We run several car-body plants with our own welding lines and do our own repairs.
We need a six-axis spot welding robot on a pedestal, complete with a servo welding gun, to replace ageing units.

1. Quantity: about 300 complete outfits a year.
2. It must carry 210 kg at the tool flange, gun included, with the centre of gravity up to 250 mm beyond the flange.
3. The wrist centre must reach 2.4 m from the vertical axis, in every direction round the robot.
4. The gun must press with 4 kN for half a second, once every three seconds. The tips must open 150 mm and reach 450 mm in from a panel's edge. Over that depth the closed gun may stand at most 400 mm above the weld line.
5. The gun must be able to turn a full circle about the flange.
6. Top speeds: at least 85°/s on the three main axes and 130°/s on the wrist axes. It must return to a weld within 0.5 mm.
7. It must fit what we have: tools to ISO 9409-1-160-6-M10; 16 mm female electrode caps to ISO 5821; cabinets giving 200 V three-phase motor supply and 500 V, 1,000 Hz, 70 A weld supply; two water circuits in 12 mm hose.
8. Neighbouring robots have their base face 560 mm above the floor. This one must match.
9. Total mass at most 1.75 t. The fixed parts must stand within 1.25 m square.
10. It works among weld spatter, dust and splashed water. Motors, gears and electrical connections need IP54.
11. Our fitters must be able to change the worn cables and hoses to the gun without opening the wiring inside the arm.
12. We expect a mid-priced machine. Lost production costs us more than a modest saving on purchase.

The maker should be an established machine builder with machining, sheet metal, welding and assembly, and regular suppliers of castings, forgings, mouldings, gears and drives.

# The design

**What 210 kg at full stretch asks**

The links are 325 mm from swing axis to shoulder, 1,150 mm to the elbow, then 1,225 mm forward and 300 mm up to the wrist. The shoulder leans 76° forward, so the reach is 325 + 1,150 × sin 76° + √(1,225² + 300²) = 2,702 mm.

The load's centre then lies 2.88 m from the shoulder: 210 × 9.81 × 2.88 = 5.9 kN m. The arm's own weight adds an estimated 7.1 kN m. At the elbow, the load takes 210 × 9.81 × 1.76 = 3.63 kN m and the arm about 1.83 kN m. These two cases start the sizing of the main drives.

**Holding up the shoulder**

The shoulder's 35 N m motor, through 236:1 at 80% efficiency, gives 6.6 kN m continuously. It can't hold 13.0 kN m alone. A counterweight 0.5 m behind the shoulder would need about 1.3 t to supply the missing 6.4 kN m, which uses up most of the mass limit.

A nitrogen gas spring beside the lower arm does it instead. At full lean it pushes with about 29 kN on a 252 mm lever, or 7.3 kN m, leaving 5.7 kN m for the drive. The drive holds most at about 55° of lean, where the spring's lever is shorter: about 6.2 kN m. Beyond about 23° of backward lean the spring helps to lift the arm forward again. Its eyes turn on spherical roller bearings. A bolt through each pressed-in pin holds the pin in its casting.

**Wrist motors above the elbow**

Motors at the wrist would give a shorter drive. But the bend and twist motors weigh 10.9 kg each, and at 1.26 m they add 0.27 kN m to an elbow that already holds about 5.5 of its 5.6 kN m. So all three wrist motors sit above the elbow, at the forearm's rear end, and drive concentric shafts through the forearm: tubes of 50 and 35 mm, and a 20 mm bar.

The bar turns at about 2,600 rpm at the twist's top speed. Taken as simply supported over its metre of length, it would whirl at about 2,400 rpm, so a bronze bush steadies it halfway.

Mitre gears turn the drive at the bend axis. Three spur gears carry the twist drive down one cheek of the forked hand.

**Axis by axis**

Every axis has a bought servo motor with brake and absolute encoder, and a cycloidal reducer whose main bearing carries the next link.

- Swing: 28.4 N m through 154:1 gives 3.5 kN m, but the reducer's 3.1 kN m rating governs. Peak is 7.8 kN m. With an estimated 3,600 kg m² at full stretch, reaching 85°/s takes about 0.7 s at peak torque.
- Shoulder: about 6.2 kN m needed with the load in front, 6.6 available; peak is 16 kN m.
- Elbow: about 5.5 kN m needed; 35 × 201 × 0.8 gives 5.6.
- Roll and bend: 210 × 9.81 × 0.5 = 1.03 kN m for the load alone, 1.48 available.
- Twist: 784 N m, which holds 210 kg up to 0.38 m off the axis.

The supplied gun is estimated at 130 kg. Even with all of it at the transformer's depth, the bend axis would hold only 1.16 kN m.

**A swing without a dead sector**

A fixed stop and a dog both take up angle, so they can't allow a full turn. Here the dog pushes a slider along a 25 mm rod. At 180° either way the slider still has 5 mm before its urethane buffer, about 1° of swing. The rod is tempered tough, so that it bends in a hard overrun and is then renewed.

**Iron links, welded pedestal**

The seven main arm castings, from base to hand, are sand-cast ductile iron. Welded links would need many plates and seams round every bearing seat; at 300 a year patterns are worthwhile, while permanent metal moulds of this size are hard to repay. Casting asks for draft, core openings and machining stock on the seats.

The lower arm is hollow with 17 mm walls. Inside, a cast pad thickens the wall behind the cable guard's three bolts and leaves about 5 mm of iron beyond their blind holes; in the plain wall the drill's point would reach the hollow or stop within a millimetre of it. At its narrow section, about 191 × 96 mm, the elbow's 12.25 kN m peak bends it at about 40 MPa. The forearm is a 160 mm tube with a 136 mm bore; the same moment gives 64 MPa.

The pedestal is welded from S235 box section and plate. Its top pads are machined after welding, so that the base sits flat at 560 mm. Twelve anchors hold a 1,100 mm floor plate. Spur gears are hobbed from 16MnCr5, hardened and ground; sheet brackets and covers are laser-cut, and bent or rolled where needed.

**A pivoting gun with its own transformer**

A C-gun puts its actuator in line above the tip. The roller-screw unit chosen here is already 630 mm long, too tall for the 400 mm limit. In a pivoting gun it lies behind the throat.

It pushes 11.6 kN on a 226 mm lever, and the tips lie 569 mm from the pivot: 4.6 kN. For 4 kN held one sixth of the time, the mean heating torque is 4,000 × 0.569 × √(1/6) = 929 N m, against 1,080 rated.

The transformer rides on the gun, so the weld supply crosses the wrist at 70 A, before it is transformed. Side plates and holders are milled aluminium. Phenolic laminate insulates both holders from the frame. Holders and bus bars are tin-plated at their contacts, and conical washers keep the bolted laps pressed through heat cycles.

The electrode arms are copper, 40 mm with a 16 mm water bore. At the upper holder's mouth, 4.6 kN on 227 mm gives about 170 MPa, too much for soft copper. So the arms and their shanks are of CuCrZr, bent soft and then hardened by ageing, which yields at about 250 MPa.

**Cables that twist and a pack that wears**

Cables and water rise through the hollow swing reducer, inside an acetal liner of 80 mm bore. Two clamps leave 670 mm free, so a half turn twists the lines by about 270°/m.

The arm's harness ends at a junction box on the elbow. From there a separate dress pack loops round the forearm inside a drum and passes the wrist through a bell-mouthed guide. Plugs, hose unions and earth lugs connect it, so it comes off without opening the arm's wiring.

**Building it up**

The pedestal is welded, machined and anchored, then takes base, swing reducer, turret, shoulder and lower arm. The balancer hangs on its pins before the elbow goes on. The forearm's shafts and nested gears are stacked on a bench, and a peel shim behind them sets 0.05 mm of float. Wrist, gun, harness and covers follow. Plugged ports give access for grease.

**Checked against the brief**

- Volume: castings, cut sheet and machining suit 300 a year.
- Payload: to be tested with the load in front of the shoulder. The drives hold it by calculation, but on estimated link masses the elbow has only about 3% in hand and the shoulder about 7%, so those masses must be weighed. Missed for standing still with the arm stretched out over its back: there the shoulder needs about 9.5 kN m, above its continuous rating but below its peak, so it may only pass through. Work on that side is reached by swinging round. The buyer must still be asked whether that will do; if not, the shoulder needs a stronger drive.
- Reach and full swing: met, 2,702 mm against 2,400, and ±180°.
- Tip force and duty: actuator capacity met, 4.6 kN and 929 N m; the copper arms are to be tested.
- Gun room: met, with 198 mm opening (at least 150), about 510 mm throat (at least 450) and 322 mm height above the weld line (at most 400).
- Full turn of the gun: missed with the wrist pack, which bends too tightly at its extremes; the axis alone gives ±210°. Once the pack is reshaped, a full circle is to be tested.
- Speeds: met as top speeds, 97°/s at the slowest main axis and 145°/s at the slowest wrist axis, where 85 and 130 are asked. Motors give full torque only to 1,500 rpm, so cycle times are to be tested.
- Return within 0.5 mm: to be tested. Gear play before the twist reducer gives about 0.15 mm at the tips.
- Tool flange, caps, supplies and water: met, with six M10 on a 160 mm circle round a 100 mm pilot, 16 mm female caps, 200 V motors, a 500 V, 1,000 Hz transformer on 150 A plugs, and four unions for 12 mm hose.
- Base height: met, 560 mm.
- Mass: met on estimates, 1,540 of the 1,750 kg allowed.
- Floor space: met, 1,120 × 1,100 mm including the fixed sockets, within the 1,250 mm square.
- IP54: missed at the connector box and the weld plugs. Motors, gear rooms and round plugs are sealed. The three-pole weld plugs and their sockets have no seal specified, so a type sealed to IP54 must be chosen. The base is a drained, open cable way that joins the connector box and its battery board. That board and the backs of the supply sockets need a sealed compartment with tight cable entries, which takes room in the box; the whole robot is then to be tested.
- Dress pack change: met by the plugged connections; the time is to be tested.
- Price: not costed; drives, castings and assembly must be priced before a mid-priced machine can be promised.

The swing stop takes an estimated 3.5 kJ, an unbraked overrun at about two thirds of top speed at full reach. Above that, controller and brake must already have slowed the arm; if they fail, it can break through and strike someone. The whole stop, from the dog's seat in the turret to the block's on the base, must be enlarged to stop it from the full 120°/s, ½ × 3,600 × 2.09² = 7.9 kJ, with the motor still pushing; that takes more room on the base. The wrist pack bends to an estimated 46 mm radius at its extremes, tight for a 38 mm bundle. It is a wear part, but a 500 V wire that cracks beside its water hoses could give a shock. The guide, the free loop and the spacer's webs, round which the pack winds, must be reshaped until every line keeps the bend radius its maker allows in motion through the gun's full circle, if need be with less travel at the bend axis. The twist of water hoses and cables in the swing must be compared with their makers' limits, and needs a life test.

**Weak swing stop, open connector box, unsealed weld plugs, tight wrist pack**

The model that follows still shows all four as they were, without the changes asked for above. Each of them holds up release.

design.py (build123d, millimetres) builds the pieces and their assembly, and ends with product, the parts list, where each made piece names the folder of its shop programs. Part 1 of 6:

FILE: design.py
"""Six-axis spot welding robot, 210 kg payload, on a pedestal, with a pivoting servo gun.

Each link has its own frame: the arm reaches toward -x, and the lower arm lies on the -y side.
"""

import functools
import math
from collections import defaultdict, namedtuple
from dataclasses import dataclass, replace

from build123d import *


X, Y, Z = Vector(1, 0, 0), Vector(0, 1, 0), Vector(0, 0, 1)
SIDES = (-1, 1)
PITCH = {3: 0.5, 4: 0.7, 5: 0.8, 6: 1, 8: 1.25, 10: 1.5, 12: 1.75, 16: 2, 20: 2.5, 24: 3}
CLEARANCE = {3: 3.4, 4: 4.5, 5: 5.5, 6: 6.6, 8: 9, 10: 11, 12: 13.5, 16: 17.5, 20: 22}
HEAD = {3: 5.5, 4: 7, 5: 8.5, 6: 10, 8: 13, 10: 16, 12: 18, 16: 24, 20: 30}
HEX_KEY = {3: 2.5, 4: 3, 5: 4, 6: 5, 8: 6, 10: 8, 12: 10, 16: 14, 20: 17}

Drilled = namedtuple("Drilled", "kind at along d depth thread pitch thread_depth", defaults=(0, 0, 0))
Seat = namedtuple("Seat", "d axis start end centre lead_in slope")
Motor = namedtuple("Motor", "flange plate pilot spigot circle screw shaft reach key stack brake length sockets")
Reducer = namedtuple("Reducer", "length carrier hollow spigot spigot_height pilot flange flange_from flange_to ratio")
Gear = namedtuple("Gear", "module teeth start end")
Bearing = namedtuple("Bearing", "bore outside width")
Clamp = namedtuple("Clamp", "bore width length wall screw screw_length")
Sheet = namedtuple("Sheet", "axis thickness path legs")
Stops = namedtuple("Stops", "centre sweep level back sunk")


@dataclass(frozen=True)
class Bolts:
    """Like screws: the heads bear at seats and point along out; the thread begins grip further in."""

    size: int
    length: int
    seats: list
    out: Vector
    grip: float
    sunk: float = 0

    def moved(self, place):
        return replace(self, seats=[point(place, seat) for seat in self.seats], out=way(place, self.out))

    def seen_from(self, place):
        return self.moved(place.inverse())


def point(place, at=(0, 0, 0)):
    return (place * Pos(Vector(at))).position


def way(place, direction):
    return point(place, direction) - point(place)


def facing(at, z_dir, x_dir=None):
    return Plane(Vector(at), x_dir=x_dir or (Y if abs(z_dir.X) > 0.9 else X), z_dir=z_dir).location


def polar(radius, angle, centre=(0, 0)):
    return centre[0] + radius * math.cos(math.radians(angle)), centre[1] + radius * math.sin(math.radians(angle))


def spaced(count, first=0):
    return [first + 360 * k / count for k in range(count)]


def on(axis, level, spots):
    """Spots of a plane square to the axis: (y, z) for x, (x, z) for y, (x, y) for z."""
    return [{"x": (level, u, v), "y": (u, level, v), "z": (u, v, level)}[axis] for u, v in spots]


def circle(axis, level, diameter, angles, centre=(0, 0)):
    return on(axis, level, [polar(diameter / 2, angle, centre) for angle in angles])


def oblong(u0, u1, v0, v1, radius=0):
    return [(u0, v0, radius), (u1, v0, radius), (u1, v1, radius), (u0, v1, radius)]


def around(centre, size, radius):
    return oblong(centre[0] - size[0] / 2, centre[0] + size[0] / 2, centre[1] - size[1] / 2, centre[1] + size[1] / 2, radius)


def swung(points, angle, centre=(0, 0)):
    """An outline (x, z), turned about y and moved to centre."""
    place = Pos(*centre) * Rot(0, 0, -angle)
    return [(*tuple(point(place, (u, v, 0)))[:2], *radius) for u, v, *radius in points]


def stepped(start, outside, inside=()):
    """The half section (r, z) of a turned piece, from steps (diameter, z at which it ends)."""
    def side(steps):
        return [(d / 2, z) for (d, end), begin in zip(steps, [start, *(z for _, z in steps)]) for z in (begin, end)]

    return side(outside) + side(inside or [(0, outside[-1][1])])[::-1]


# ---------------------------------------------------------------- Axes and pose

PEDESTAL_HEIGHT = 560
SHOULDER = (-325, 650)
LOWER_ARM, ELBOW_OFFSET, FOREARM, FLANGE = 1150, 300, 1225, 250
SHOULDER_POSE, ELBOW_POSE, BEND_POSE, TWIST_POSE = 36, -18, -104, 135
SWING_RANGE, SHOULDER_RANGE, ELBOW_RANGE = (-180, 180), (-76, 60), (-86, 90)  # the elbow's from square to the lower arm
ROLL_RANGE, BEND_RANGE, TWIST_RANGE = (-210, 210), (-125, 125), (-210, 210)  # of the axes alone: the wrist pack bends too tightly at its extremes
GUN_OPENING = 20

FLOOR = Location()
BASE = Pos(0, 0, PEDESTAL_HEIGHT)
LOWER = BASE * Pos(SHOULDER[0], 0, SHOULDER[1]) * Rot(0, SHOULDER_POSE, 0)
UPPER = LOWER * Pos(0, 0, LOWER_ARM) * Rot(0, ELBOW_POSE, 0)
WRIST_IN_UPPER = Pos(-FOREARM, 0, ELBOW_OFFSET)
WRIST = UPPER * WRIST_IN_UPPER
HAND = WRIST * Rot(0, 90 + BEND_POSE, 0)
SPACER_IN_HAND = Rot(0, 0, TWIST_POSE - 90)
SPACER = HAND * SPACER_IN_HAND

# ---------------------------------------------------------------- Shop sizes and bought units

DRAFT = 1.5
LEAD_IN = 0.5
PRESS, HEAVY_PRESS, SLIP = 0.04, 0.06, 0.06
SEAT, SNUG = 0.012, 0.03  # the grip of a pressed bearing ring, as by k5 and N7; the play of one that slides or is bonded
BACKLASH = 0.04  # off each gear's teeth
TOOLING_HOLE, TOOLING_RELIEF, RELIEF_DEPTH = 9, 18, 10  # castings are screwed to the fixture here
KEY_WIDTH, KEY_LENGTH, KEY_SEAT = 6, 20, 3.5
KEY_WAYS, KEY_PLAY = {6: 2.8, 10: 3.3}, 0.3  # DIN 6885: the depth in the hub, by the key's width
SET_SCREW, SET_SCREW_LENGTH, DIMPLE = 6, 8, 1.4
PORT, PORT_PITCH = 10, 1  # grease and water ports
STOP_PAD, DOG, DOG_RADIUS, OVERTRAVEL = (60, 30, 20), (80, 60), 224, 1  # end stops of shoulder and elbow
STOP_PAD_BOLTS = Bolts(6, 16, on("z", 5, [(-18, 0), (18, 0)]), Z, 5, 15)
STOP_SEAT = DOG[0] / 2 + STOP_PAD[2]
STOP_LUG, STOP_LUG_ROOT = [(STOP_SEAT, 259, 4), (95, 245, 12)], [(124, 150, 8), (STOP_SEAT, 182, 4)]
CORD, GROOVE, GROOVE_DEPTH, GROOVE_LAND = 3, 4, 2.35, 3  # O-rings on the reducers, squeezed 22%
RING_LEAD_IN, RING_SLOPE = 1.5, 30  # the mouth of a bore that an O-ring slides into
RING_RAMP = RING_LEAD_IN / math.tan(math.radians(RING_SLOPE))
SPIGOT_RINGS = {58: 52, 100: 92, 160: 152, 200: 190, 204: 195, 270: 260, 300: 290, 368: 355}  # by their bore; stretched 2 to 4% in the groove
PILOT_CORD, PILOT_RECESS, PILOT_RECESS_DEPTH = 1.5, 2.1, 1.15  # O-rings round a pilot, squeezed 23%
SEAL_GRIP = 0.3  # rubber-coated seals and caps are that much over their bore
CLINCH = {4: (5.4, 7.9), 5: (6.4, 8.7)}  # shank and body of self-clinching nuts

LARGE_MOTOR = Motor(180, 18, 114.3, 3, 200, 12, 35, 79, 10, 150, 205, 245, (115, 60))
HEAVY_MOTOR = LARGE_MOTOR._replace(stack=190, brake=245, length=285)  # shoulder and elbow
SMALL_MOTOR = Motor(130, 12, 110, 5, 145, 8, 22, 58, 6, 130, 175, 210, (81, 70))
SWING_REDUCER = Reducer(101, 350, 138, 276, 4, 368, 424, 33, 60, 35.61)
SHOULDER_REDUCER = Reducer(105, 264, 52, 120, 4, 300, 366, 40, 75, 236)
ELBOW_REDUCER = Reducer(125, 226, 52, 80, 4, 270, 324, 35, 65, 201)
ROLL_REDUCER = Reducer(90, 184, 64, 130, 2.5, 200, 234, 43, 71, 111)
BEND_REDUCER = Reducer(71, 164, 37, 104, 10, 204, 260, 48, 68, 111)
TWIST_REDUCER = Reducer(67, 144, 22, 60, 3, 160, 196, 26, 46, 71)
BEARINGS = {
    "6004": Bearing(20, 42, 12), "6805": Bearing(25, 37, 7),
    "6907": Bearing(35, 55, 10), "6910": Bearing(50, 72, 12), "6913": Bearing(65, 90, 13),
    "71907 pair": Bearing(35, 55, 20), "71910 pair": Bearing(50, 72, 24), "22208": Bearing(40, 80, 23),
}
INPUT_SEAL, ROLL_SEAL, SHAFT_SEAL = Bearing(50, 72, 10), Bearing(65, 85, 10), Bearing(35, 47, 7)
EYE_SEAL, TRUNNION_SEAL = Bearing(52, 68, 8), Bearing(55, 72, 7)
INPUT_START, INPUT_END = 10, 177  # the large reducers' input gears, from the motor's face
INPUT_BOLT = Bolts(8, 110, [(0, 0, -INPUT_END)], -Z, INPUT_END - LARGE_MOTOR.reach)

# ---------------------------------------------------------------- Pedestal

FLOOR_PLATE, FLOOR_THICKNESS, FLOOR_WINDOW = 1100, 15, 400
ANCHOR_EDGE, ANCHOR_MIDDLE, ANCHOR_HEIGHT = 490, 165, 70
ANCHORS = [(x, y) for x in (-ANCHOR_EDGE, -ANCHOR_MIDDLE, ANCHOR_MIDDLE, ANCHOR_EDGE)
           for y in (-ANCHOR_EDGE, -ANCHOR_MIDDLE, ANCHOR_MIDDLE, ANCHOR_EDGE) if ANCHOR_EDGE in (abs(x), abs(y))]
LEG, LEG_WALL, LEG_RADIUS, LEG_CENTRE = 110, 6, 10, 315
FLOOR_TOOLING = [(i * LEG_CENTRE, j * LEG_CENTRE) for i in SIDES for j in SIDES]  # tooling holes, which later vent the legs
RAIL_WIDTH, RAIL_HEIGHT, RAIL_LENGTH = 110, 140, 2 * LEG_CENTRE - LEG
PAD_INNER, PAD_OUTER, PAD_THICKNESS, PAD_TOOLING = 45, 388, 28, [(90, 230), (230, 90)]
FRAME_TOP = PEDESTAL_HEIGHT - PAD_THICKNESS
FRAME_SIDE = LEG_CENTRE + LEG / 2
CORNER_PLATE, CORNER_THICKNESS, CORNER_INSET = [(0, 0), (205, 0), (205, -130), (125, -230), (0, -230)], 8, 12
GUSSET, GUSSET_THICKNESS = [(0, 0), (110, 0), (110, 10), (12, 180), (0, 180)], 15
SIGN, SIGN_THICKNESS = (150, 100), 3
VENT = 8

# ---------------------------------------------------------------- Base and swing

FOOT, FOOT_HEIGHT = oblong(-290, 290, -275, 275, 70), 30
BASE_TOP = 245
BASE_DRUM = [(0, 10), (256, 10), (256, 28), (237, 34, 12), (232, 200, 30), (215, 232, 12), (214, BASE_TOP), (0, BASE_TOP)]
BASE_ROOM = [(0, -5), (150, -5), (150, 24), (217, 24, 15), (214, 175, 20), (180, 205), (180, 250), (0, 250)]
BASE_FRONT, BASE_REAR, DUCT_TOP = -250, 345, 215
FRONT_BOSS = [(-122, 20), (122, 20), (118, 194, 20), (-118, 194, 20)]
REAR_DUCT = [(-142, 0), (142, 0), (137, DUCT_TOP, 12), (-137, DUCT_TOP, 12)]
FRONT_WINDOW, REAR_WINDOW = oblong(-88, 88, 62, 164, 20), oblong(-112, 112, 24, 188, 20)
BASE_COVER, COVER_THICKNESS = oblong(-115, 115, 38, 190, 16), 3
GASKET_SHEET, GASKET = 1, 0.8  # as cut, and as squeezed
BOX_FRONT, BOX_REAR, BOX_FLOOR, BOX_TOP, BOX_HALF, BOX_SHEET = BASE_REAR, 540, 8, 218, 152, 3
WASHER_SEAT, WASHER_THICKNESS = 28, 3
FOOT_HOLES, BASE_TOOLING = [(240, 180), (180, 240)], [(i * 215, j * 215) for i in SIDES for j in SIDES]
BASE_DOWEL, BASE_DOWEL_LENGTH, BASE_DOWELS = 16, 50, [(side * 115, side * 250) for side in SIDES]
FOOT_BOLTS = Bolts(20, 55, on("z", WASHER_SEAT + WASHER_THICKNESS, [(i * x, j * y) for i in SIDES for j in SIDES for x, y in FOOT_HOLES]),
                   Z, WASHER_SEAT + WASHER_THICKNESS)
BASE_COVER_BOLTS = Bolts(6, 16, on("x", BASE_FRONT - GASKET - COVER_THICKNESS, [(y, z) for y in (-102, 0, 102) for z in (50, 177)]),
                         -X, GASKET + COVER_THICKNESS)
BOX_BOLTS = Bolts(8, 20, on("x", BOX_FRONT + BOX_SHEET, [(s * 126, z) for s in SIDES for z in (60, 170)]), X, BOX_SHEET)
PANEL_BOLTS = Bolts(5, 10, on("x", BOX_REAR, [(y, BOX_FLOOR + 18) for y in (-125, 0, 125)]), X, BOX_SHEET)
FRONT_HOOD_BOLTS, REAR_HOOD_BOLTS = (Bolts(5, 10, on("z", BOX_TOP, [(x, s * 120) for s in SIDES]), Z, BOX_SHEET) for x in (BOX_FRONT + 18, BOX_REAR - 18))
SOCKETS = [facing((BOX_REAR, y, 110), X, Z) for y in (-90, -25, 40)]  # encoders, motors, weld power
SOCKET_CUTOUT = (112, 35)  # size 24B bulkhead housing
SOCKET_BOLTS = Bolts(4, 12, on("z", 5, [(i * 65, j * 16) for i in SIDES for j in SIDES]), Z, 5)
BULKHEADS, BULKHEAD = [facing((BOX_REAR, 100, z), X) for z in range(60, 181, 40)], 20
BULKHEAD_THREAD, BULKHEAD_MOUTHS = 18, (-25, 30)
DRAINS, DRAIN = [(x, 125) for x in (375, 440, 505)], 10
TYPE_PLATE, TYPE_PLATE_PLACE = (94, 44, 0.8), facing((480, -BOX_HALF, 178), -Y)
BAFFLE_BOLTS = Bolts(5, 10, on("z", BOX_FLOOR + 2 * BOX_SHEET, [(475, 90), (510, 90)]), Z, BOX_SHEET)
BOARD, BOARD_THICKNESS, STANDOFF, CELL_ROWS = (100, 70), 1.6, 30, (22, 2)
BOARD_PLACE = Pos(430, -102, BOX_FLOOR + BOX_SHEET + STANDOFF)
BOARD_BOLTS = Bolts(3, 6, on("z", BOARD_THICKNESS, [(i * 45, j * 30) for i in SIDES for j in SIDES]), Z, BOARD_THICKNESS)
# The swing's dog pushes a slider along a rod onto a urethane buffer: so the stop lets a full turn pass. In a hard overrun the rod bends, and is renewed.
STOP_RADIUS, STOP_LEVEL, STOP_BLOCK_PAD = 264, DUCT_TOP + 3, oblong(230, 339, -120, 120, 6)
STOP_ROD, STOP_TRAVEL, SLIDER, SLIDER_THICKNESS = 25, 45, oblong(-28, 38.5, -28, 62, 4), 40
BUFFER = Bearing(24.3, 56, 50)  # stretched onto the rod
STOP_INSIDE, STOP_CHEEK = STOP_TRAVEL + SLIDER_THICKNESS / 2 + BUFFER.width, 22
STOP_END, STOP_UNDER, STOP_FLOOR, STOP_TOP = STOP_INSIDE + STOP_CHEEK, -41, -31, 29  # from the middle of the rod
STOP_BLOCK, STOP_POCKET = oblong(-34, 76, -STOP_END, STOP_END), oblong(-50, 39, -STOP_INSIDE, STOP_INSIDE, 11)
STOP_PLACE, ALONG_STOP_ROD = Pos(STOP_RADIUS, 0, STOP_LEVEL - STOP_UNDER), facing((0, -STOP_END, 0), Y, -Z)
STOP_BLOCK_BOLTS = Bolts(16, 100, on("z", STOP_TOP, [(57, y) for y in (-54, -18, 18, 54)]), Z, STOP_TOP - STOP_UNDER)
STOP_DOWELS = [(57, side * 84) for side in SIDES]  # pressed into the base; their play in the block takes up the error in their distance
SWING_DOG, SWING_DOG_TOP, SWING_DOG_AT = 40, 368, (-STOP_RADIUS, 0)
SWING_DOG_SECTION = stepped(291, [(SWING_DOG + PRESS, SWING_DOG_TOP)])

TURRET_FACE, TABLE_UNDER, TABLE_TOP, TABLE_RADIUS, MOTOR_PAD_TOP = 305, 325, 372, 265, 400
EARTH_LUG, LOCK_WASHER = 1, 0.8
STACKED_LUGS = {"base": 3, "turret": 3, "arm": 2}  # each earth wire has a lug of its own
PANEL_STUD, PANEL_STUD_LENGTH, PANEL_STUD_PLACE = 6, 12, facing((BOX_REAR, -58, 190), -X)  # earths the socket panel
EARTH_BOLT = Bolts(8, 12, [(0, 0, EARTH_LUG + LOCK_WASHER)], Z, EARTH_LUG + LOCK_WASHER)
SWING_PLACE = facing((0, 0, TURRET_FACE), -Z)
SWING_CASE_BOLTS = Bolts(12, 50, circle("z", 272, 396, spaced(24, 7.5)), Z, 27)
SWING_CARRIER_BOLTS = Bolts(16, 90, circle("z", 370, 312, [s * (47.5 + 12.5 * k) for s in SIDES for k in range(8)[::s]]), Z, 65, 2)
CENTRE_GEAR, SWING_PINION, SWING_GEAR_LEVEL = Gear(2.5, 104, 0, 25), Gear(2.5, 24, 0, 26), 318
SWING_MOTOR_X = CENTRE_GEAR.module * (CENTRE_GEAR.teeth + SWING_PINION.teeth) / 2
SWING_MOTOR_PLACE = facing((SWING_MOTOR_X, 0, MOTOR_PAD_TOP), Z)
SLEEVE, SLEEVE_BORE, SLEEVE_RECESS = 136, 104, 3
CENTRE_GEAR_TOOLING = [polar(95, angle) for angle in spaced(3)]
CENTRE_GEAR_BOLTS = Bolts(6, 25, circle("z", 18, 121, spaced(6)), Z, 15, 7)
CABLE_TUBE, CABLE_TUBE_BORE, CABLE_TUBE_GROOVE = 100, 90, -193
CABLE_TUBE_SECTION = stepped(-205, [(CABLE_TUBE - 1, -45), (CABLE_TUBE + 0.1, 0), (108, 5)], [(CABLE_TUBE_BORE, 5)])
LINER_BORE, LINER_MOUTH, LINER_LENGTH, LINER_RIM, LINER_HEAD = 80, 84, 215, 124, 20  # the liner hangs on its bell mouth, and ends below the tube
CABLE_LINER = [*stepped(-LINER_LENGTH, [(CABLE_TUBE_BORE - 1, -50), (CABLE_TUBE_BORE + 0.1, 0), (LINER_RIM, LINER_HEAD)])[:6],
               (LINER_MOUTH / 2, LINER_HEAD, 18), (LINER_MOUTH / 2, -62), (LINER_BORE / 2, -64), (LINER_BORE / 2, 2 - LINER_LENGTH), (LINER_MOUTH / 2, -LINER_LENGTH)]

# ---------------------------------------------------------------- Turret and shoulder

COLUMN_NEAR, COLUMN_FAR, COLUMN_WEB = -44, 70, 16
COLUMN = [(-484, TABLE_TOP), (-104, TABLE_TOP), (-130, 676, 20), (-175, 845, 160), (-518, 845, 180), (-522, 595, 120), (-482, 510, 90)]
COLUMN_POCKET = [(-460, 376, 20), (-128, 376, 20), (-152, 672, 20), (-192, 823, 138), (-496, 823, 158), (-500, 600, 98), (-460, 515, 112)]
COLUMN_FOOT_POCKET, COLUMN_FOOT_WEB = [(-460, 376, 20), (-128, 376, 20), (-143, 575, 8), (-240, 476, 150), (-410, 476, 60), (-460, 515, 10)], -10
COLUMN_RIBS, COLUMN_RIB, SHOULDER_BOSS = (20, 90, 160, 215, 300), 18, 136
SHOULDER_ROOM = [(0, -20), (33, -20), (33, 6), (85, 6, 8), (85, 30, 8), (33, 30), (33, 75), (0, 75)]
SHOULDER_INLET, SHOULDER_CHANNEL = (120, 32), oblong(75, 128, -8, 8, 7)  # radius and angle of the grease inlet
TABLE_NOSE = [(-486, -62, 6), (-130, -229), (-130, 229), (-486, 78, 6)]
CHIN = [(-500, 360), (-500, 300), (-280, 300), (-280, TABLE_UNDER - 1)]
MOTOR_PAD = [(-74, -72, 60), (70, -96, 20), (256, -96, 20), (256, 96, 20), (70, 96, 20), (-74, 72, 60)]
SADDLE, SADDLE_TOP = [(-124, -70, 10), (-20, -118, 30), (-20, 118, 30), (-124, 70, 10)], 396  # ties the column's heel to the motor pad
HEEL = [(-126, TABLE_TOP), (-62, TABLE_TOP), (-62, SADDLE_TOP), (-93, SADDLE_TOP, 36), (-126, 530)]
GEAR_ROOM = [(0, 295), (136, 295), (134.5, 350, 4), (0, 350)]
PINION_ROOM = [(0, 314), (37, 314, 3), (37, 340), (76, 340, 8), (76, 384, 8), (37, 384), (37, 405), (0, 405)]
LIFTING_LUG, LUG_SIDES = [(-410, 820), (-300, 820), (-316, 900, 14), (-394, 900, 14)], (12, 42)
LUG_HOLES, LUG_HOLE = [(-376, 878), (-334, 878)], 14
SPRING_FOOT, SPRING_HEAD, SPRING_SEAT, SPRING_PLANE = (-415, 410), (-35, 730), -186, -225
SPRING_BOSS = [(-482, TABLE_TOP), (-462, 344, 25), (-368, 344, 25), (-348, TABLE_TOP), (-350, 476, 64), (-480, 476, 64)]
SPRING_BOSS_ROOM = oblong(-456, -372, 376, 450, 26)
SHOULDER_FACE, SHOULDER_MOTOR_FACE = -10, 62
SHOULDER_PLACE = facing((SHOULDER[0], SHOULDER_FACE, SHOULDER[1]), -Y)
SHOULDER_MOTOR_PLACE = facing((SHOULDER[0], SHOULDER_MOTOR_FACE, SHOULDER[1]), Y)
SHOULDER_CARRIER_BOLTS = Bolts(16, 80, circle("y", 42, 226, [a + k * 18 for a in spaced(4) for k in (-1, 0, 1)], SHOULDER), Y, 52, 20)
SHOULDER_CASE_BOLTS = Bolts(12, 90, circle("y", -148, 330, [a + k * 10 for a in spaced(4, 30) for k in range(-3, 4)]), -Y, 63, 14)
SHOULDER_DOG = 108  # round the hub from the arm
SHOULDER_STOPS = Stops(SHOULDER, [SHOULDER_DOG + limit for limit in SHOULDER_RANGE], -63, LUG_SIDES[1], 0)
TURRET_GATE = oblong(-50, 50, TABLE_RADIUS - 1.5, TABLE_RADIUS + 25, 11)  # where the runner is milled off
TURRET_TOOLING = [(x, side * y) for x, y in ((-170, 175), (190, 150)) for side in SIDES]
RATING_PLATE, RATING_ANGLE, RATING_PAD, RATING_LEAN = (80, 34), -126, oblong(-45, 45, -277, -240, 3), 3
RATING_PLACE = Rot(0, 0, RATING_ANGLE + 90) * facing((0, RATING_PAD[0][1], TABLE_TOP), -Y) * Rot(RATING_LEAN, 0, 0) * Pos(0, -24, 0)

# ---------------------------------------------------------------- Lower arm and balancer

ARM_PARTING, ARM_WALL = -118, 17
ARM_ROWS = [  # z, front, rear, outer side, inner side, corner radius
    (0, -178, 176, -158, -92, 16), (110, -186, 170, -159, -90, 18), (220, -182, 148, -159, -86, 22),
    (380, -166, 120, -158, -60, 28), (560, -146, 100, -156, -55, 30), (740, -122, 88, -154, -55, 30),
    (900, -103, 88, -156, -60, 30), (1030, -108, 102, -164, -76, 28), (1150, -120, 120, -167, -80, 26),
]
ARM_HOLLOW = slice(1, 8)
HUB_FACE, HUB_OUTSIDE, HEAD_FACE, HEAD_OUTSIDE = -85, -162, -75, -172
HUB_RADIUS, HEAD_RADIUS = 186, 129
HUB_ROOM = [(0, -80), (146, -80), (144, -138, 10), (0, -138)]
HEAD_ROOM = [(0, -70), (36, -70), (36, -95), (70, -95, 8), (70, -138, 8), (0, -138)]
HEAD_LOBE, HEAD_LOBE_AT = [(0, -95), (32, -95, 8), (32, -138, 8), (0, -138)], 76  # between the groups of bolts
ARM_WINDOWS, ARM_WINDOW, WINDOW_PAD, WINDOW_FACE = [(-20, 460), (-14, 800)], (70, 120), (118, 168), -50
WINDOW_BOLTS = Bolts(6, 12, on("z", COVER_THICKNESS, [(i * 45, j * 62) for i in SIDES for j in SIDES]), Z, COVER_THICKNESS)
DOG_EAR, DOG_EAR_OUTSIDE = [(-56, 160), (56, 160), (42, 257, 8), (-42, 257, 8)], -140
JAW_BOSS = 325  # the arm is gripped here and by the elbow's dog for machining
HEAD_POCKETS, HEAD_POCKET, HEAD_POCKET_RADIUS, HEAD_POCKET_FLOOR = spaced(3, 30), [(0, -76, 12), (33, 0, 90), (0, 76, 12), (-33, 0, 90)], 82, -150
ELBOW_CARRIER_BOLTS = Bolts(16, 100, circle("y", HEAD_POCKET_FLOOR, 182, [a + (k - 1.5) * 17 for a in HEAD_POCKETS for k in range(4)], (0, LOWER_ARM)), -Y, 75)
POSTS, POST_SEAT, GUARD_FACE, GUARD_THICKNESS, POST = [(0, 812), (52, 812), (28, 915)], -166, -278, 10, 25
POST_LENGTH, POST_WALL = POST_SEAT - GUARD_FACE, 6
GUARD_PAD, GUARD_PAD_FACE = oblong(-20, 90, 790, 935, 12), -132  # thickens the arm's wall from inside, behind the posts' blind holes
GUARD_REAR, GUARD_EAR, GUARD_EAR_AT = 76, (850, 895), -56
GUARD_OUTLINE = [(-42, 300, 10), (58, 300, 10), (58, 365, 30), (34, 410, 30), (46, 750, 30), (GUARD_REAR, 795, 30), (GUARD_REAR, 900, 20), (46, 932, 10),
                 (10, 932, 10), (-24, GUARD_EAR[1]), (GUARD_EAR_AT, GUARD_EAR[1]), (GUARD_EAR_AT, GUARD_EAR[0]), (-25, GUARD_EAR[0], 5)]
ARM_GUARD = Sheet("z", GUARD_THICKNESS, [(x, GUARD_FACE - GUARD_THICKNESS / 2 + y) for x, y in ((GUARD_REAR, 0), (GUARD_EAR_AT, 0), (GUARD_EAR_AT, 55))],
                  [[(GUARD_REAR - x, *rest) for x, *rest in GUARD_OUTLINE], GUARD_EAR])
ARM_GUARD_BOLTS = Bolts(10, 140, on("y", GUARD_FACE - GUARD_THICKNESS, POSTS), -Y, POST_LENGTH + GUARD_THICKNESS)
ARM_GATE = oblong(-40, 40, -HUB_RADIUS - 25, 1 - HUB_RADIUS, 11)  # where the runner is milled off
ARM_PORTS = [(60, -60), (0, LOWER_ARM)]

EYE_WIDTH, EYE_NECK, SPRING_STUD, SPRING_STUD_LENGTH = 66, 70, 24, 26
FOOT_EYE, HEAD_EYE = (68, 95), (54, 85)  # radius, and length to the gas spring
SPRING_BARREL, SPRING_BARREL_LENGTH, SPRING_BORE = 70, 515, 56
SPRING_ROD, SPRING_ROD_LENGTH, SPRING_SHROUD, SPRING_SHROUD_LENGTH = 40, 400, 82, 310
SPRING_PIN, SPRING_PIN_DEPTH, PIN_FLOOR, PIN_COLLAR, PIN_END = 40, 45, 20, EYE_SEAL.bore, 50.5
SPRING_BOSS_BACK = SPRING_SEAT + SPRING_PIN_DEPTH + PIN_FLOOR
SPRING_PIN_SECTION = stepped(-SPRING_PIN_DEPTH + 2, [(SPRING_PIN + HEAVY_PRESS, 0), (PIN_COLLAR, 27.5), (SPRING_PIN, PIN_END)], [(CLEARANCE[10], PIN_END)])
PIN_RETAINER = stepped(PIN_END, [(PIN_COLLAR, PIN_END + 6)], [(CLEARANCE[10], PIN_END + 6)])
# The retainer's bolt goes through the pin into the floor of its bore, and draws the collar onto the boss
PIN_RETAINER_BOLT = Bolts(10, 120, [(0, 0, PIN_END + 6)], Z, SPRING_PIN_DEPTH + PIN_END + 6)
EYE_THROAT, EYE_CAP, EYE_NIPPLE = EYE_SEAL.outside, 8, -18

# ---------------------------------------------------------------- Elbow and forearm (x from the wrist centre)

ELBOW_FACE, ELBOW_BACK, ELBOW_MOTOR_FACE = -10, 96, 104
ELBOW_BODY = [(-256, 215), (-256, 25, 130), (-108, -166, 150), (95, -166, 150), (258, 76, 30), (60, 158, 100), (-60, 158, 60), (-123, 138, 30), (-123, 215)]
# The gearbox's neck carries the whole forearm: it is rounded behind, and a cove blends its near side into the gearbox
COVE_ENDS, COVE_TOE = (-200, -70), -45
NECK_COVE = [(0, 118), (ELBOW_FACE, 118), (ELBOW_FACE, 153, 30), (COVE_TOE, 156), (COVE_TOE, 180), (0, 180)]
COVE_RUN_OUT = [(0, ELBOW_FACE), (168, ELBOW_FACE), (203, COVE_TOE), (0, COVE_TOE)]  # clears the reducer's seat
ELBOW_COLLAR, COLLAR_END, COLLAR_BORE = [(0, -53), (174, -53, 5), (190, -6, 8), (191, 0), (190, 6, 8), (150, 56), (0, 56)], 120, 330
ELBOW_POCKETS = [[(-236, 150, 12), (-236, 32, 60), (-140, -92, 6), (-154, 40, 60), (-116, 126, 12)],
                 [(138, -62, 6), (228, 68, 12), (140, 104, 8), (152, 40, 60)]]
ELBOW_ROOM = [(0, -60), (162, -60), (160, -14), (131.5, -14), (129, 64, 10), (0, 64)]
GEARBOX_FRONT, GEARBOX_REAR, GEARBOX_RIM, GEARBOX_MOUTH = 960, 1105, 152, 130
GEARBOX = [(0, 147), (-138, 141, 24), (-138, -141, 24), (0, -147), (92, -140, 40), (165, -72, 24), (165, 72, 24), (92, 140, 40)]
GEARBOX_NOSE = [(0, 140), (-122, 122, 75), (-122, -122, 75), (0, -140), (72, -124, 50), (136, -56, 40), (136, 56, 40), (72, 124, 50)]
GEARBOX_BACK = [*GEARBOX[:2], (-138, -128, 24), (0, -131), (92, -128, 40), *GEARBOX[5:]]
GEARBOX_WALL, GEARBOX_LOBE, GEARBOX_ROOM = 1085, 100, [(0, 998), (114, 998, 10), (114, 1076, 10), (0, 1076)]
ELBOW_LUG, ELBOW_LUG_HOLE = [(-238, 425), (-175, 425), (-202, 488, 12), (-236, 488, 12)], (-217, 470)
ELBOW_PLACE = facing((0, HEAD_FACE, 0), Y)
ELBOW_MOTOR_PLACE = facing((0, ELBOW_MOTOR_FACE, 0), Y)
ELBOW_CASE_BOLTS = Bolts(12, 50, circle("y", -40, 298, spaced(16, 11.25)), -Y, 30)
ELBOW_STOPS = Stops((0, 0), [180 - limit for limit in ELBOW_RANGE[::-1]], -33, 24, 22)
GEARBOX_TOOLING = [(62, ELBOW_OFFSET + side * 118) for side in SIDES]
ELBOW_PAD = around((0, 0), (196, 196), 24)
ELBOW_SLOPE = (Pos(*on("y", 0, [ELBOW_BODY[5][:2]])[0])  # the face behind the wrist motors; its x runs downhill
               * Rot(0, math.degrees(math.atan2(ELBOW_BODY[5][1] - ELBOW_BODY[4][1], ELBOW_BODY[4][0] - ELBOW_BODY[5][0])), 0) * Rot(-DRAFT, 0, 0))

WRIST_WHEEL, WRIST_PINION = Gear(2, 58, 0, 16), Gear(2, 40, -1, 17)
WHEEL_AT = {"Roll": 1010, "Bend": 1036, "Twist": 1062}
WRIST_CENTRES = WRIST_WHEEL.module * (WRIST_WHEEL.teeth + WRIST_PINION.teeth) / 2
WRIST_MOTOR_PLACES = {name: facing((GEARBOX_REAR, *polar(WRIST_CENTRES, angle)), X, sockets)
                      for name, angle, sockets in (("Roll", 136, Z), ("Bend", 224, -Y), ("Twist", 0, Z))}
PINION_END = 1095
SHAFTS = {"Roll": (50, 40, 352, 1008), "Bend": (35, 25, 66, 1040), "Twist": (20, 0, 24, 1097)}  # outside, bore, from, to
SHAFT_KEYS = {"Roll": (368, 990), "Bend": (81, 1026), "Twist": (44, 1070)}
FOREARM_FRONT, FOREARM_FLANGE, FOREARM_SPIGOT, FOREARM_TUBE = 326, 935, 968, 80
FOREARM_OUTSIDE = [(0, FOREARM_FRONT), (117, FOREARM_FRONT), (117, 378, 25), (86, 432, 20), (86, 452, 3), (FOREARM_TUBE, 460, 3),
                   (FOREARM_TUBE, 915), (86, 928), (86, FOREARM_FLANGE), (116, FOREARM_FLANGE), (116, GEARBOX_FRONT),
                   (GEARBOX_MOUTH / 2, GEARBOX_FRONT), (GEARBOX_MOUTH / 2, FOREARM_SPIGOT - 1), (GEARBOX_MOUTH / 2 - 1, FOREARM_SPIGOT), (0, FOREARM_SPIGOT)]
ROLL_WALL = (366, 384)  # closes the roll reducer's grease room
FOREARM_ROOM = [(0, 320), (96, 320), (96, ROLL_WALL[0], 5), (39, ROLL_WALL[0]), (39, ROLL_WALL[1]), (90, ROLL_WALL[1], 6), (68, 425, 20),
                (68, 905, 20), (40, 938), (40, 975), (0, 975)]
FOREARM_BOLTS = Bolts(12, 45, circle("x", FOREARM_FLANGE, 200, spaced(12, 15)), -X, 25)
ROLL_BEARING_AT = 950
ROLL_RETAINER = stepped(ROLL_BEARING_AT + BEARINGS["6913"].width, [(89.8, FOREARM_SPIGOT), (118, FOREARM_SPIGOT + 6)], [(84, FOREARM_SPIGOT + 6)])
ROLL_RETAINER_BOLTS = Bolts(5, 12, circle("z", FOREARM_SPIGOT + 6, 106, spaced(4, 45)), Z, 6)
STEADY_AT, STEADY_LENGTH = 540, 20  # a bush halfway along keeps the twist shaft from whirling
STACK_SHIM, STACK_FLOAT = 1, 0.05  # the three wheels stand shoulder to shoulder between the first bearing and a peel shim behind the last
STACK_FLOOR = SHAFTS["Twist"][3] + STACK_FLOAT + STACK_SHIM

# ---------------------------------------------------------------- Wrist

ROLL_FACE, WRIST_FLANGE, ROLL_INPUT_FRONT = 255, 215, 262
ROLL_PLACE = facing((ROLL_FACE, 0, 0), X)
ROLL_CASE_BOLTS = Bolts(8, 45, circle("x", 298, 217, spaced(16, 11.25)), -X, 28)
HOSE_SIDE = 0  # where the dress pack lies round the forearm, from +y: level with the bend axis, so that it bends alike both ways
ROLL_CARRIER_BOLTS = Bolts(10, 60, circle("x", WRIST_FLANGE, 160, spaced(12, HOSE_SIDE + 15)[1:-1]), -X, 40)
WRIST_NECK = [(0, 0), (61, 0), (61, 196, 20), (68, 208), (68, WRIST_FLANGE), (100, WRIST_FLANGE), (100, ROLL_FACE), (0, ROLL_FACE)]
BEND_FACE, WRIST_FAR, TRUNNION_NOSE = -64, 82, 62
WRIST_HEAD = [(0, BEND_FACE), (82, BEND_FACE), (82, 58, 20), (52, WRIST_FAR), (0, WRIST_FAR)]
WRIST_ROOM, WRIST_ROOM_FRONT, WRIST_ROOM_FAR, WRIST_THROAT, WRIST_RELIEF = 98, 32, 38, 48, 62
LARGE_MITRE, SMALL_MITRE = Gear(3, 30, 58, 95), Gear(3, 18, 39, 56)  # start and end of the hub
MITRE_FACE, MITRE_PLAY, SHIM = 11, 0.02, 0.5  # a peel shim behind each gear sets the mesh
LARGE_PAIR_END, SMALL_PAIR_END = LARGE_MITRE.start + BEARINGS["71910 pair"].width, SMALL_MITRE.start + BEARINGS["71907 pair"].width
LOCK_NUT, LOCK_NUT_PITCH, COLLAR_BACK = Bearing(50, 62, 8), 1.5, SMALL_PAIR_END + 2  # nut or collar preloads each pair
CLAMP_COLLAR = stepped(SMALL_MITRE.end + 0.5, [(34.9, SMALL_PAIR_END), (41, COLLAR_BACK)], [(20 + SLIP, COLLAR_BACK)])
END_WASHER = Bearing(8.4, 24, 2)
END_BOLT = Bolts(8, 20, [(0, 0, END_WASHER.width)], Z, END_WASHER.width)
NECK_SEAT, NECK_SEAT_FROM, NECK_FLANGE_AT, NECK_BORE = 104, 221, 241, 65
NECK_CARTRIDGE = stepped(LARGE_MITRE.start, [(88, NECK_SEAT_FROM + 2), (NECK_SEAT - SLIP, NECK_FLANGE_AT), (128, 247)],
                         [(72 + SNUG, LARGE_PAIR_END), (NECK_BORE, 247)])
NECK_CARTRIDGE_BOLTS = Bolts(5, 16, circle("z", 247, 116, spaced(4, 45)), Z, 6)

BEND_PLACE = facing((0, BEND_FACE, 0), -Y)
RING_FACE, RING_RADIUS, FORK_GAP, CHEEK_FLOOR, CHEEK_FACE, TWIST_SEAT = -112, 131, (-68, 84), 100, 138, -186
HAND_ROWS = [  # z, half width, near side, far side, corner radius
    (TWIST_SEAT, 100, -100, 100, 98), (-160, 103, -103, 104, 90), (-120, 110, -108, 110, 52), (-60, 112, -110, 112, 22),
]
HAND_ROOM, HAND_ROOM_RADIUS = [(-80, -195), (80, -195), (80, -160), (0, -110, 20), (-80, -160)], 76
FORK_MOUTH = [(-170, 150), (-170, -197), (0, -78, 44), (170, -197), (170, 150)]
CHEEK = [(-72, TWIST_SEAT, 16), (72, TWIST_SEAT, 16), (72, 30, 30), (30, 78, 30), (0, 80), (-30, 78, 30), (-72, 30, 30)]
CHEEK_GEAR, CHEEK_ROOM, CHEEK_COVER = Gear(2, 32, 114, 130), 92, 6
CHEEK_CENTRES = CHEEK_GEAR.module * CHEEK_GEAR.teeth
CHEEK_POCKET = around((0, -CHEEK_CENTRES), (CHEEK_ROOM, CHEEK_ROOM + 2 * CHEEK_CENTRES), CHEEK_ROOM / 2)
HAND_TOOLING = [polar(117, angle) for angle in (0, 90, 180)]
CHEEK_BOLTS = Bolts(6, 20, on("y", CHEEK_FACE + GASKET + CHEEK_COVER, [(0, 64), *[(s * 60, z) for s in SIDES for z in (20, -70, -172)]]),
                    Y, GASKET + CHEEK_COVER)
TRUNNION_SEAT, CARTRIDGE_SEAT, IDLER_SEAT = 58, 64, 16
CHEEK_BEARING_AT, CHEEK_FLANGE, IDLER_BEARING_AT, TRUNNION_GROOVE = 98, 105, 116, 89
TRUNNION = stepped(TRUNNION_NOSE, [(50 - SNUG, 74), (TRUNNION_SEAL.bore, WRIST_FAR + 1), (TRUNNION_SEAT - SLIP, CHEEK_FLOOR), (88, CHEEK_FLANGE)],
                   [(33, CHEEK_BEARING_AT), (37 + SNUG, CHEEK_FLANGE)])
CHEEK_CARTRIDGE = stepped(39, [(CARTRIDGE_SEAT - SLIP, CHEEK_FLOOR), (88, CHEEK_FLANGE)],
                          [(55 + SNUG, SMALL_PAIR_END), (46, 64), (33, CHEEK_BEARING_AT), (37 + SNUG, CHEEK_FLANGE)])
CHEEK_SLEEVE_BOLTS = Bolts(5, 12, circle("z", CHEEK_FLANGE, 77, spaced(4, 45)), Z, CHEEK_FLANGE - CHEEK_FLOOR)
IDLER_PIN = stepped(87, [(IDLER_SEAT + PRESS, CHEEK_FLOOR), (26, IDLER_BEARING_AT), (20, IDLER_BEARING_AT + 11.5)])
BEND_CARRIER_BOLTS = Bolts(12, 80, circle("y", -122, 134, range(60, 301, 30)), -Y, 58, 13)
BEND_CASE_BOLTS = Bolts(10, 45, circle("y", -137, 234, spaced(16, 11.25)), -Y, 25, 11)
BEND_COVER = [(102 + RING_LEAD_IN, 132), (RING_RADIUS, 132), (RING_RADIUS, 146), (129, 148), (101, 148), (78, 165), (0, 165), (0, 153), (80, 153),
              (86, 147), (86, 142), (102, 142), (102, 132 + RING_RAMP)]

TWIST_FACE = -232
TWIST_PLACE = facing((0, 0, TWIST_FACE), Z)
TWIST_CASE_BOLTS = Bolts(8, 35, circle("z", -206, 180, [a for a in spaced(12) if a != 90]), -Z, 20)
TWIST_CARRIER_BOLTS = Bolts(10, 25, circle("z", -239, 124, spaced(12, 15)), -Z, 7, 11)
TOOL_CIRCLE, TOOL_PILOT, DOWEL = 160, 100, 10  # ISO 9409-1-160-6-M10
TOOL_FLANGE = stepped(-FLANGE, [(200, -218)], [(TOOL_PILOT, -242), (0, -235), (60, TWIST_FACE), (176, -218)])
TOOL_BOLTS = Bolts(10, 35, circle("z", -270, TOOL_CIRCLE, spaced(6, 30)), -Z, 20)
DOWEL_AT = (-TOOL_CIRCLE / 2, 0, -FLANGE)
SPACER_SLOT, SPACER_SLOT_FLOOR = around(DOWEL_AT, (DOWEL + 1, DOWEL), DOWEL / 2), -FLANGE - DOWEL - 1  # the pilot centres, the dowel only clocks
ROLL_MARK, TWIST_MARK = (28, 15), (14, 28)  # zero marks: length along the axis, and degrees round it
MARK_SEAT, MARK_SHEET, MARK_TICK = 100.05, 0.8, (8, 0.6)
ROLL_MARK_ANGLE, TWIST_MARK_ANGLE = 195, -90
SPACER_TOP = stepped(-270, [(232, -FLANGE), (TOOL_PILOT - SLIP, -244)], [(86, -244)])
SPACER_FOOT_TOP, GUN_TOP = -390, -410
SPACER_WEB = [(-50, SPACER_FOOT_TOP), (52, SPACER_FOOT_TOP), (40, -330, 150), (52, -270), (-50, -270), (-25, -330, 80)]
WEB_INSIDE, WEB_THICKNESS, WEB_ROUND, FOOT_ROUND = 38, 20, 8, 5  # the wrist hose winds round the webs' edges
SPACER_FOOT = [(-80, -88, 60), (70, -88, 45), (142, -50, 10), (142, 50, 10), (70, 88, 45), (-80, 88, 60)]
SPACER_TOOLING, SPACER_DOWELS = [(-60, 26), (84, 0)], [(-58, 0), (58, 0)]
GUN_BOLTS = Bolts(10, 30, on("z", -401, [(x, s * y) for x, y in ((-28, 20), (28, 20), (0, 74)) for s in SIDES]), Z, 9, 11)

# ---------------------------------------------------------------- Gun (in the frame of the hand)

GUN_INSIDE, GUN_OUTSIDE, BRACKET_HALF, BRACKET_SPLIT, BRACKET_TOP = 65, 85, 88, -548, 25
FAR_SIDE = Pos(0, GUN_INSIDE + GUN_OUTSIDE, 0)
BRIDGE = [(-65, -520), (65, -520), (65, -574), (44, -574), (44, -545), (-44, -545), (-44, -574), (-65, -574)]
SIDE_PLATE = [(-98, BRACKET_SPLIT), (80, BRACKET_SPLIT), (72, -720, 40), (126, -812, 20), (160, -824, 8), (160, -1003, 8),
              (-312, -990, 10), (-310, -903, 20), (-346, -845, 20), (-346, -752, 25), (-245, -754, 60), (-104, -722, 20)]
SIDE_WINDOW = oblong(-155, -82, -938, -834, 20)
SIGHT_HOLE, SIGHT_AT, SIGHT_CIRCLE = 46, (8, -815), 110
SPARE_HOLES, CHEEK_HOLES = [(133, -954), (16, -982)], [(side * 37, -480) for side in SIDES]
NOSE_HOLES = [(-(GUN_INSIDE + GUN_OUTSIDE) / 2, z) for z in (-790, -832)]  # tapped M6 in the front edge
TRUNNION_AT, PIVOT_AT, ROD_PIN_AT = (-20, -607), (-296, -808), (-305, -580)
GUN_TRUNNION, PIVOT, ROD_PIN, PIN_HEAD = 25, 30, 20, 8
HOLDER_HALF, HOLDER_BACK, CLEVIS_HALF = 28, -256, 16
UPPER_AXIS, LOWER_AXIS, UPPER_MOUTH, LOWER_MOUTH = -484, -898, -638, -668
TIP = (-865, -760)
MOVING_HOLDER = [(UPPER_MOUTH, -438, 4), (-335, -438, 55), (-272, -572, 60), (HOLDER_BACK, -700), (HOLDER_BACK, -848, 38), (-340, -848, 38),
                 (-362, -700, 100), (-412, -545, 70), (UPPER_MOUTH, -528, 4)]
HOLDER_HEEL = -994
FIXED_HOLDER = [(LOWER_MOUTH, -862, 4), (-500, -862, 100), (-350, -878, 100), (-168, -878, 6), (-168, HOLDER_HEEL, 6),
                (-340, HOLDER_HEEL, 100), (LOWER_MOUTH, -946, 4)]
CLEVIS, CLEVIS_FLOOR = oblong(-CLEVIS_HALF, CLEVIS_HALF, -628, -535, 11), -338
ELECTRODE, ELECTRODE_BORE, ELECTRODE_BEND, SOCKET_DEPTH, UPPER_END = 40, 16, 60, 130, -604
ELECTRODE_SEAT = ELECTRODE + 0.05  # with room for the tin on both faces
SLIT, SLIT_LENGTH, SLIT_SAW = 3, 50, 100
HOLDER_GROOVE, HOLDER_GROOVE_AT, HOLDER_GROOVE_DEPTH = (54, 6), 79, 3  # on the near side, from the mouth
SHANK_TUBE, SHANK_BORE, SHANK_BEND, LOWER_END, SHANK_SOCKET = 28, 8, 42, -812, 42
TAPER, TAPER_GRIP, TAPER_SPARE = 1 / 10, 0.02, 3  # every seat of cap and shank; the spare length lets a taper draw in
CAP, CAP_HEIGHT, CAP_SEAT, CAP_FLOOR = 16, 20, 12, 12  # ISO 5821 female cap 16 x 20; the shank ends 12 from the tip, 2 short of the end of the cap's taper
SHANK_SEAT, SHANK_SEAT_LENGTH, BENT_SHANK_SEAT = 22, 20, 26  # at the mouth


def taper(mouth, level, inward, *depths):
    """Points (r, z) of a taper that has this diameter at level, and narrows inward."""
    return [((mouth - TAPER * depth) / 2, level + inward * depth) for depth in depths]


UPPER_ELECTRODE = (ELECTRODE, ELECTRODE_BORE, UPPER_MOUTH + SOCKET_DEPTH, UPPER_AXIS, UPPER_END, ELECTRODE_BEND)
UPPER_SOCKET = taper(SHANK_SEAT, UPPER_END, 1, 0, SHANK_SEAT_LENGTH + TAPER_SPARE)
BENT_SHANK = (SHANK_TUBE, SHANK_BORE, LOWER_END + SHANK_SOCKET, LOWER_AXIS, TIP[1] - CAP_FLOOR, SHANK_BEND)
SHANK_NOSE = [*taper(CAP_SEAT + TAPER_GRIP, CAP_HEIGHT, -1, CAP_HEIGHT - CAP_FLOOR, -TAPER_SPARE), (CAP / 2, CAP_HEIGHT + TAPER_SPARE)]
BENT_SHANK_NOSE = [(r, TIP[1] - z) for r, z in (*SHANK_NOSE, (SHANK_TUBE / 2, 55))]
BENT_SHANK_TAIL = [*taper(BENT_SHANK_SEAT + TAPER_GRIP, LOWER_END, 1, SHANK_SOCKET, -TAPER_SPARE), (SHANK_TUBE / 2, LOWER_END - 2 * TAPER_SPARE)]
SHANK = [(SHANK_BORE / 2, CAP_FLOOR), *SHANK_NOSE, (11, 45), (11, 120), (13, 125), (13, UPPER_END - TIP[1] - TAPER_SPARE),
         *taper(SHANK_SEAT + TAPER_GRIP, UPPER_END - TIP[1], 1, -TAPER_SPARE, SHANK_SEAT_LENGTH), (SHANK_BORE / 2, UPPER_END - TIP[1] + SHANK_SEAT_LENGTH)]
CAP_SECTION = [(0, 0), (3, 0), (6.5, 2.5), (CAP / 2, 6), (CAP / 2, CAP_HEIGHT), *taper(CAP_SEAT, CAP_HEIGHT, -1, 0, 10), (0, 8.5)]
LOWER_LENGTH = LOWER_MOUTH + SOCKET_DEPTH - LOWER_END
LOWER_ELECTRODE = [(8, 0), (20, 0), (20, 150), (17.5, LOWER_LENGTH), *taper(BENT_SHANK_SEAT, LOWER_LENGTH, -1, 0, SHANK_SOCKET + TAPER_SPARE),
                   (8, LOWER_LENGTH - SHANK_SOCKET - TAPER_SPARE)]
SHANK_SCREW = 12  # from the mouth: a set screw in a dimple clocks the bent shank and keeps it in
WATER_TUBE, WATER_IN, WATER_OUT = 6, 14, 38  # ports from the arm's rear end
TUBE_SEAT, TUBE_POINT = 18, 10  # a tube stands on a shoulder in its plug; the point of its end, cut at 45 degrees, lies this far from the tip
WATER_PLUG = [*stepped(0, [(ELECTRODE_BORE - 0.1, 32)])[:2], (6.4, 32), *stepped(0, [(0, TUBE_SEAT), (WATER_TUBE - 0.2, 28.5)])[3::-1]]
WATER_TUBES = {"Upper": (UPPER_MOUTH + SOCKET_DEPTH - TUBE_SEAT, UPPER_AXIS, ELECTRODE_BEND), "Lower": (LOWER_MOUTH + SOCKET_DEPTH - TUBE_SEAT, LOWER_AXIS, SHANK_BEND)}
FIXED_SPOTS = [(x, z) for x in (-278, -194) for z in (-900, -966)]
INSULATOR = oblong(-300, -172, -986, -880, 12)
FIXED_SLEEVE, SLEEVE_COLLAR, SLEEVE_WASHER = 20, 3, Bearing(13, 35, 5)  # the sleeves are dowels; their collars are squeezed flat on the plates
TRANSFORMER = oblong(-85, 265, -997, -829, 6)
TERMINAL_FACE, BUS, BUS_HALF = -90, 10, 28
TIE = oblong(-36, 62, -746, -720, 0)
SHUNT_TOP, SHUNT_END, SHUNT = -664, -785, 12
NAME_PLATE, NAME_PLATE_PLACE = (112, 64), facing((-166, -GUN_OUTSIDE, -786), -Y) * Rot(0, 0, 14)
MANIFOLD, GALLERY = (135, 205, 50, -1040, -997), (28, -1024)
MANIFOLD_BOLTS = Bolts(8, 55, on("z", MANIFOLD[3], [(150, 0), (190, 0)]), -Z, 43)
ACTUATOR_TILT = math.degrees(math.atan2(ROD_PIN_AT[1] - TRUNNION_AT[1], TRUNNION_AT[0] - ROD_PIN_AT[0]))
ACTUATOR_PLACE = Pos(TRUNNION_AT[0], 0, TRUNNION_AT[1]) * Rot(0, ACTUATOR_TILT, 0)
ROD_REACH = math.dist(TRUNNION_AT, ROD_PIN_AT)
PIN_HEAD_DIAMETER, PIN_LEDGE, PIN_FLAT = 56, GUN_OUTSIDE + 4, oblong(-32, 32, -45, -21, 11)  # a keeper lies on the ledge and against the flat
KEEPER, KEEPER_REBATE = oblong(-18, 18, -45, -21.1, 3), oblong(-32, 32, -29, -5, 11)
KEEPER_BOLTS = Bolts(6, 25, on("z", GUN_OUTSIDE + PIN_HEAD, [(-9, -37), (9, -37)]), Z, PIN_HEAD)
PIVOT_PORT = Pos(0, 0, GUN_OUTSIDE + PIN_HEAD)
GUN_TRUNNION_SECTION = stepped(44, [(GUN_TRUNNION - SLIP, GUN_OUTSIDE), (PIN_HEAD_DIAMETER, GUN_OUTSIDE + PIN_HEAD)])
PIVOT_SECTION = stepped(-GUN_OUTSIDE, [(PIVOT - SLIP, GUN_OUTSIDE), (PIN_HEAD_DIAMETER, GUN_OUTSIDE + PIN_HEAD)])
PIVOT_SEAT, ROD_EYE_SEAT, BUSH_EASE = 38, 26, 0.12  # pressing closes the bushes' bores by 0.08, which leaves 0.1 of play
PIVOT_BUSH = stepped(2, [(PIVOT_SEAT + 2 * PRESS, HOLDER_HALF), (48, GUN_INSIDE - 0.1)], [(PIVOT + BUSH_EASE, GUN_INSIDE - 0.1)])
ROD_BUSH = stepped(0.5, [(ROD_EYE_SEAT + 2 * PRESS, 12), (38, CLEVIS_HALF - 0.1)], [(ROD_PIN + BUSH_EASE, CLEVIS_HALF - 0.1)])
ROD_PIN_SECTION = stepped(-HOLDER_HALF, [(ROD_PIN - SLIP, HOLDER_HALF), (44, HOLDER_HALF + 6)])
ROD_PIN_CAP = stepped(HOLDER_HALF, [(44, HOLDER_HALF + 6)], [(CLEARANCE[8], HOLDER_HALF + 6)])
ROD_PIN_BOLT = Bolts(8, 20, [(0, 0, -HOLDER_HALF - 6)], -Z, 6)
CONICAL_WASHER = Bearing(10.5, 23, 2.5)  # DIN 6796, drawn flat as tightened: it keeps a tinned lap pressed through the heat cycles
LAP_GRIP, SHUNT_GRIP = BUS + CONICAL_WASHER.width, SHUNT + CONICAL_WASHER.width
LOWER_TERMINAL_BOLTS = Bolts(10, 30, on("x", TERMINAL_FACE - LAP_GRIP, [(-14, -950), (14, -950)]), -X, LAP_GRIP)
UPPER_TERMINAL_BOLTS = Bolts(10, 30, on("x", TERMINAL_FACE - LAP_GRIP, [(-14, -865), (14, -865)]), -X, LAP_GRIP)
HEEL_BOLTS = Bolts(10, 35, on("z", HOLDER_HEEL - LAP_GRIP, [(-236, -14), (-236, 14)]), -Z, LAP_GRIP)
SHUNT_BUS_BOLTS = Bolts(10, 25, on("x", TERMINAL_FACE - BUS + LAP_GRIP, [(-14, -768), (14, -768)]), X, LAP_GRIP)
SHUNT_HOLDER_BOLTS = Bolts(10, 35, on("x", HOLDER_BACK + SHUNT_GRIP, [(-14, -768), (14, -768)]), X, SHUNT_GRIP)
UPPER_BUS = oblong(-BUS_HALF, BUS_HALF, -888, -748, 4)
LOWER_BUS = Sheet("y", BUS, [(TERMINAL_FACE - BUS / 2, -925), (TERMINAL_FACE - BUS / 2, HOLDER_HEEL - BUS / 2), (-290, HOLDER_HEEL - BUS / 2)],
                  [(-BUS_HALF, BUS_HALF)] * 2)
GUN_HOSE = 12
HOSE_CLIPS = {"moving": [((-425, -492), -15), ((-356, -625), -75)], "fixed": [((-410, -900), -5)]}
CLIP_BOLT = Bolts(5, 10, [(0, 16, 2)], Z, 2)
CLIP_HEIGHT = 14


def side_bolts(spots, size=10, length=40, outside=GUN_OUTSIDE, inside=GUN_INSIDE):
    return [Bolts(size, length, on("y", side * outside, spots), Y * side, outside - inside) for side in SIDES]


def pinch_bolts(mouth, level):
    return Bolts(10, 50, on("y", -HOLDER_HALF, [(mouth + 22, level), (mouth + 62, level)]), -Y, HOLDER_HALF + SLIT / 2)


TOP_BOLTS = side_bolts([(x, GUN_TOP - BRACKET_TOP / 2) for x in (-74, -24, 24, 74)], length=35)
CHEEK_BRIDGE_BOLTS = side_bolts([(x, -533) for x in (-72, 0, 72)])
PLATE_BRIDGE_BOLTS = side_bolts([(x, -562) for x in (-72, 62)])
TIE_BOLTS = side_bolts([(x, -733) for x in (-20, 46)])
TRANSFORMER_BOLTS = side_bolts([(-66, -982), (100, -982), (140, -846)])
FIXED_BOLT_SEAT = GUN_OUTSIDE + SLEEVE_COLLAR + SLEEVE_WASHER.width
FIXED_BOLTS = Bolts(12, 200, on("y", -FIXED_BOLT_SEAT, FIXED_SPOTS), -Y, 2 * FIXED_BOLT_SEAT)
GUN_DOWEL, GUN_DOWEL_LENGTH, GUN_DOWEL_DEPTH = 8, 30, 14
TOP_DOWELS, CHEEK_DOWELS, PLATE_DOWELS = ([(x, bolts[0].seats[0][2]) for x in row] for bolts, row in
                                          ((TOP_BOLTS, (-49, 0)), (CHEEK_BRIDGE_BOLTS, (-36, 36)), (PLATE_BRIDGE_BOLTS, (-50, 40))))
DOWEL_SLOT = (GUN_DOWEL + 1, GUN_DOWEL)  # of each pair, the second dowel stands in a slot that points at the first
*CHEEK_SLOTS, PLATE_SLOT = (around(pair[1], DOWEL_SLOT, GUN_DOWEL / 2) for pair in (TOP_DOWELS, CHEEK_DOWELS, PLATE_DOWELS))
CHEEK_PLACES = [Rot(0, 0, 0), Rot(0, 0, 180)]
UPPER_PINCH, LOWER_PINCH = pinch_bolts(UPPER_MOUTH, UPPER_AXIS + 31), pinch_bolts(LOWER_MOUTH, LOWER_AXIS - 31)

# ---------------------------------------------------------------- Cable guides

LARGE_CLAMP, MEDIUM_CLAMP, SMALL_CLAMP = Clamp(56, 88, 48, 7, 8, 60), Clamp(50, 84, 48, 7, 8, 60), Clamp(41, 67, 36, 5, 6, 45)  # each closes on its bundle
CLAMP_NAMES = {LARGE_CLAMP: "Large", MEDIUM_CLAMP: "Medium", SMALL_CLAMP: "Small"}
HOSE_GUIDE, BELL_MOUTH = Clamp(68, 112, 56, 20, 8, 120), 16  # the wrist hose slides through it
HOSE_GUIDE_HALF = HOSE_GUIDE.bore / 2 + HOSE_GUIDE.wall
HOSE_GUIDE_PLACE = facing((HOSE_GUIDE_HALF - 76, 222, -132), Z, -Y)
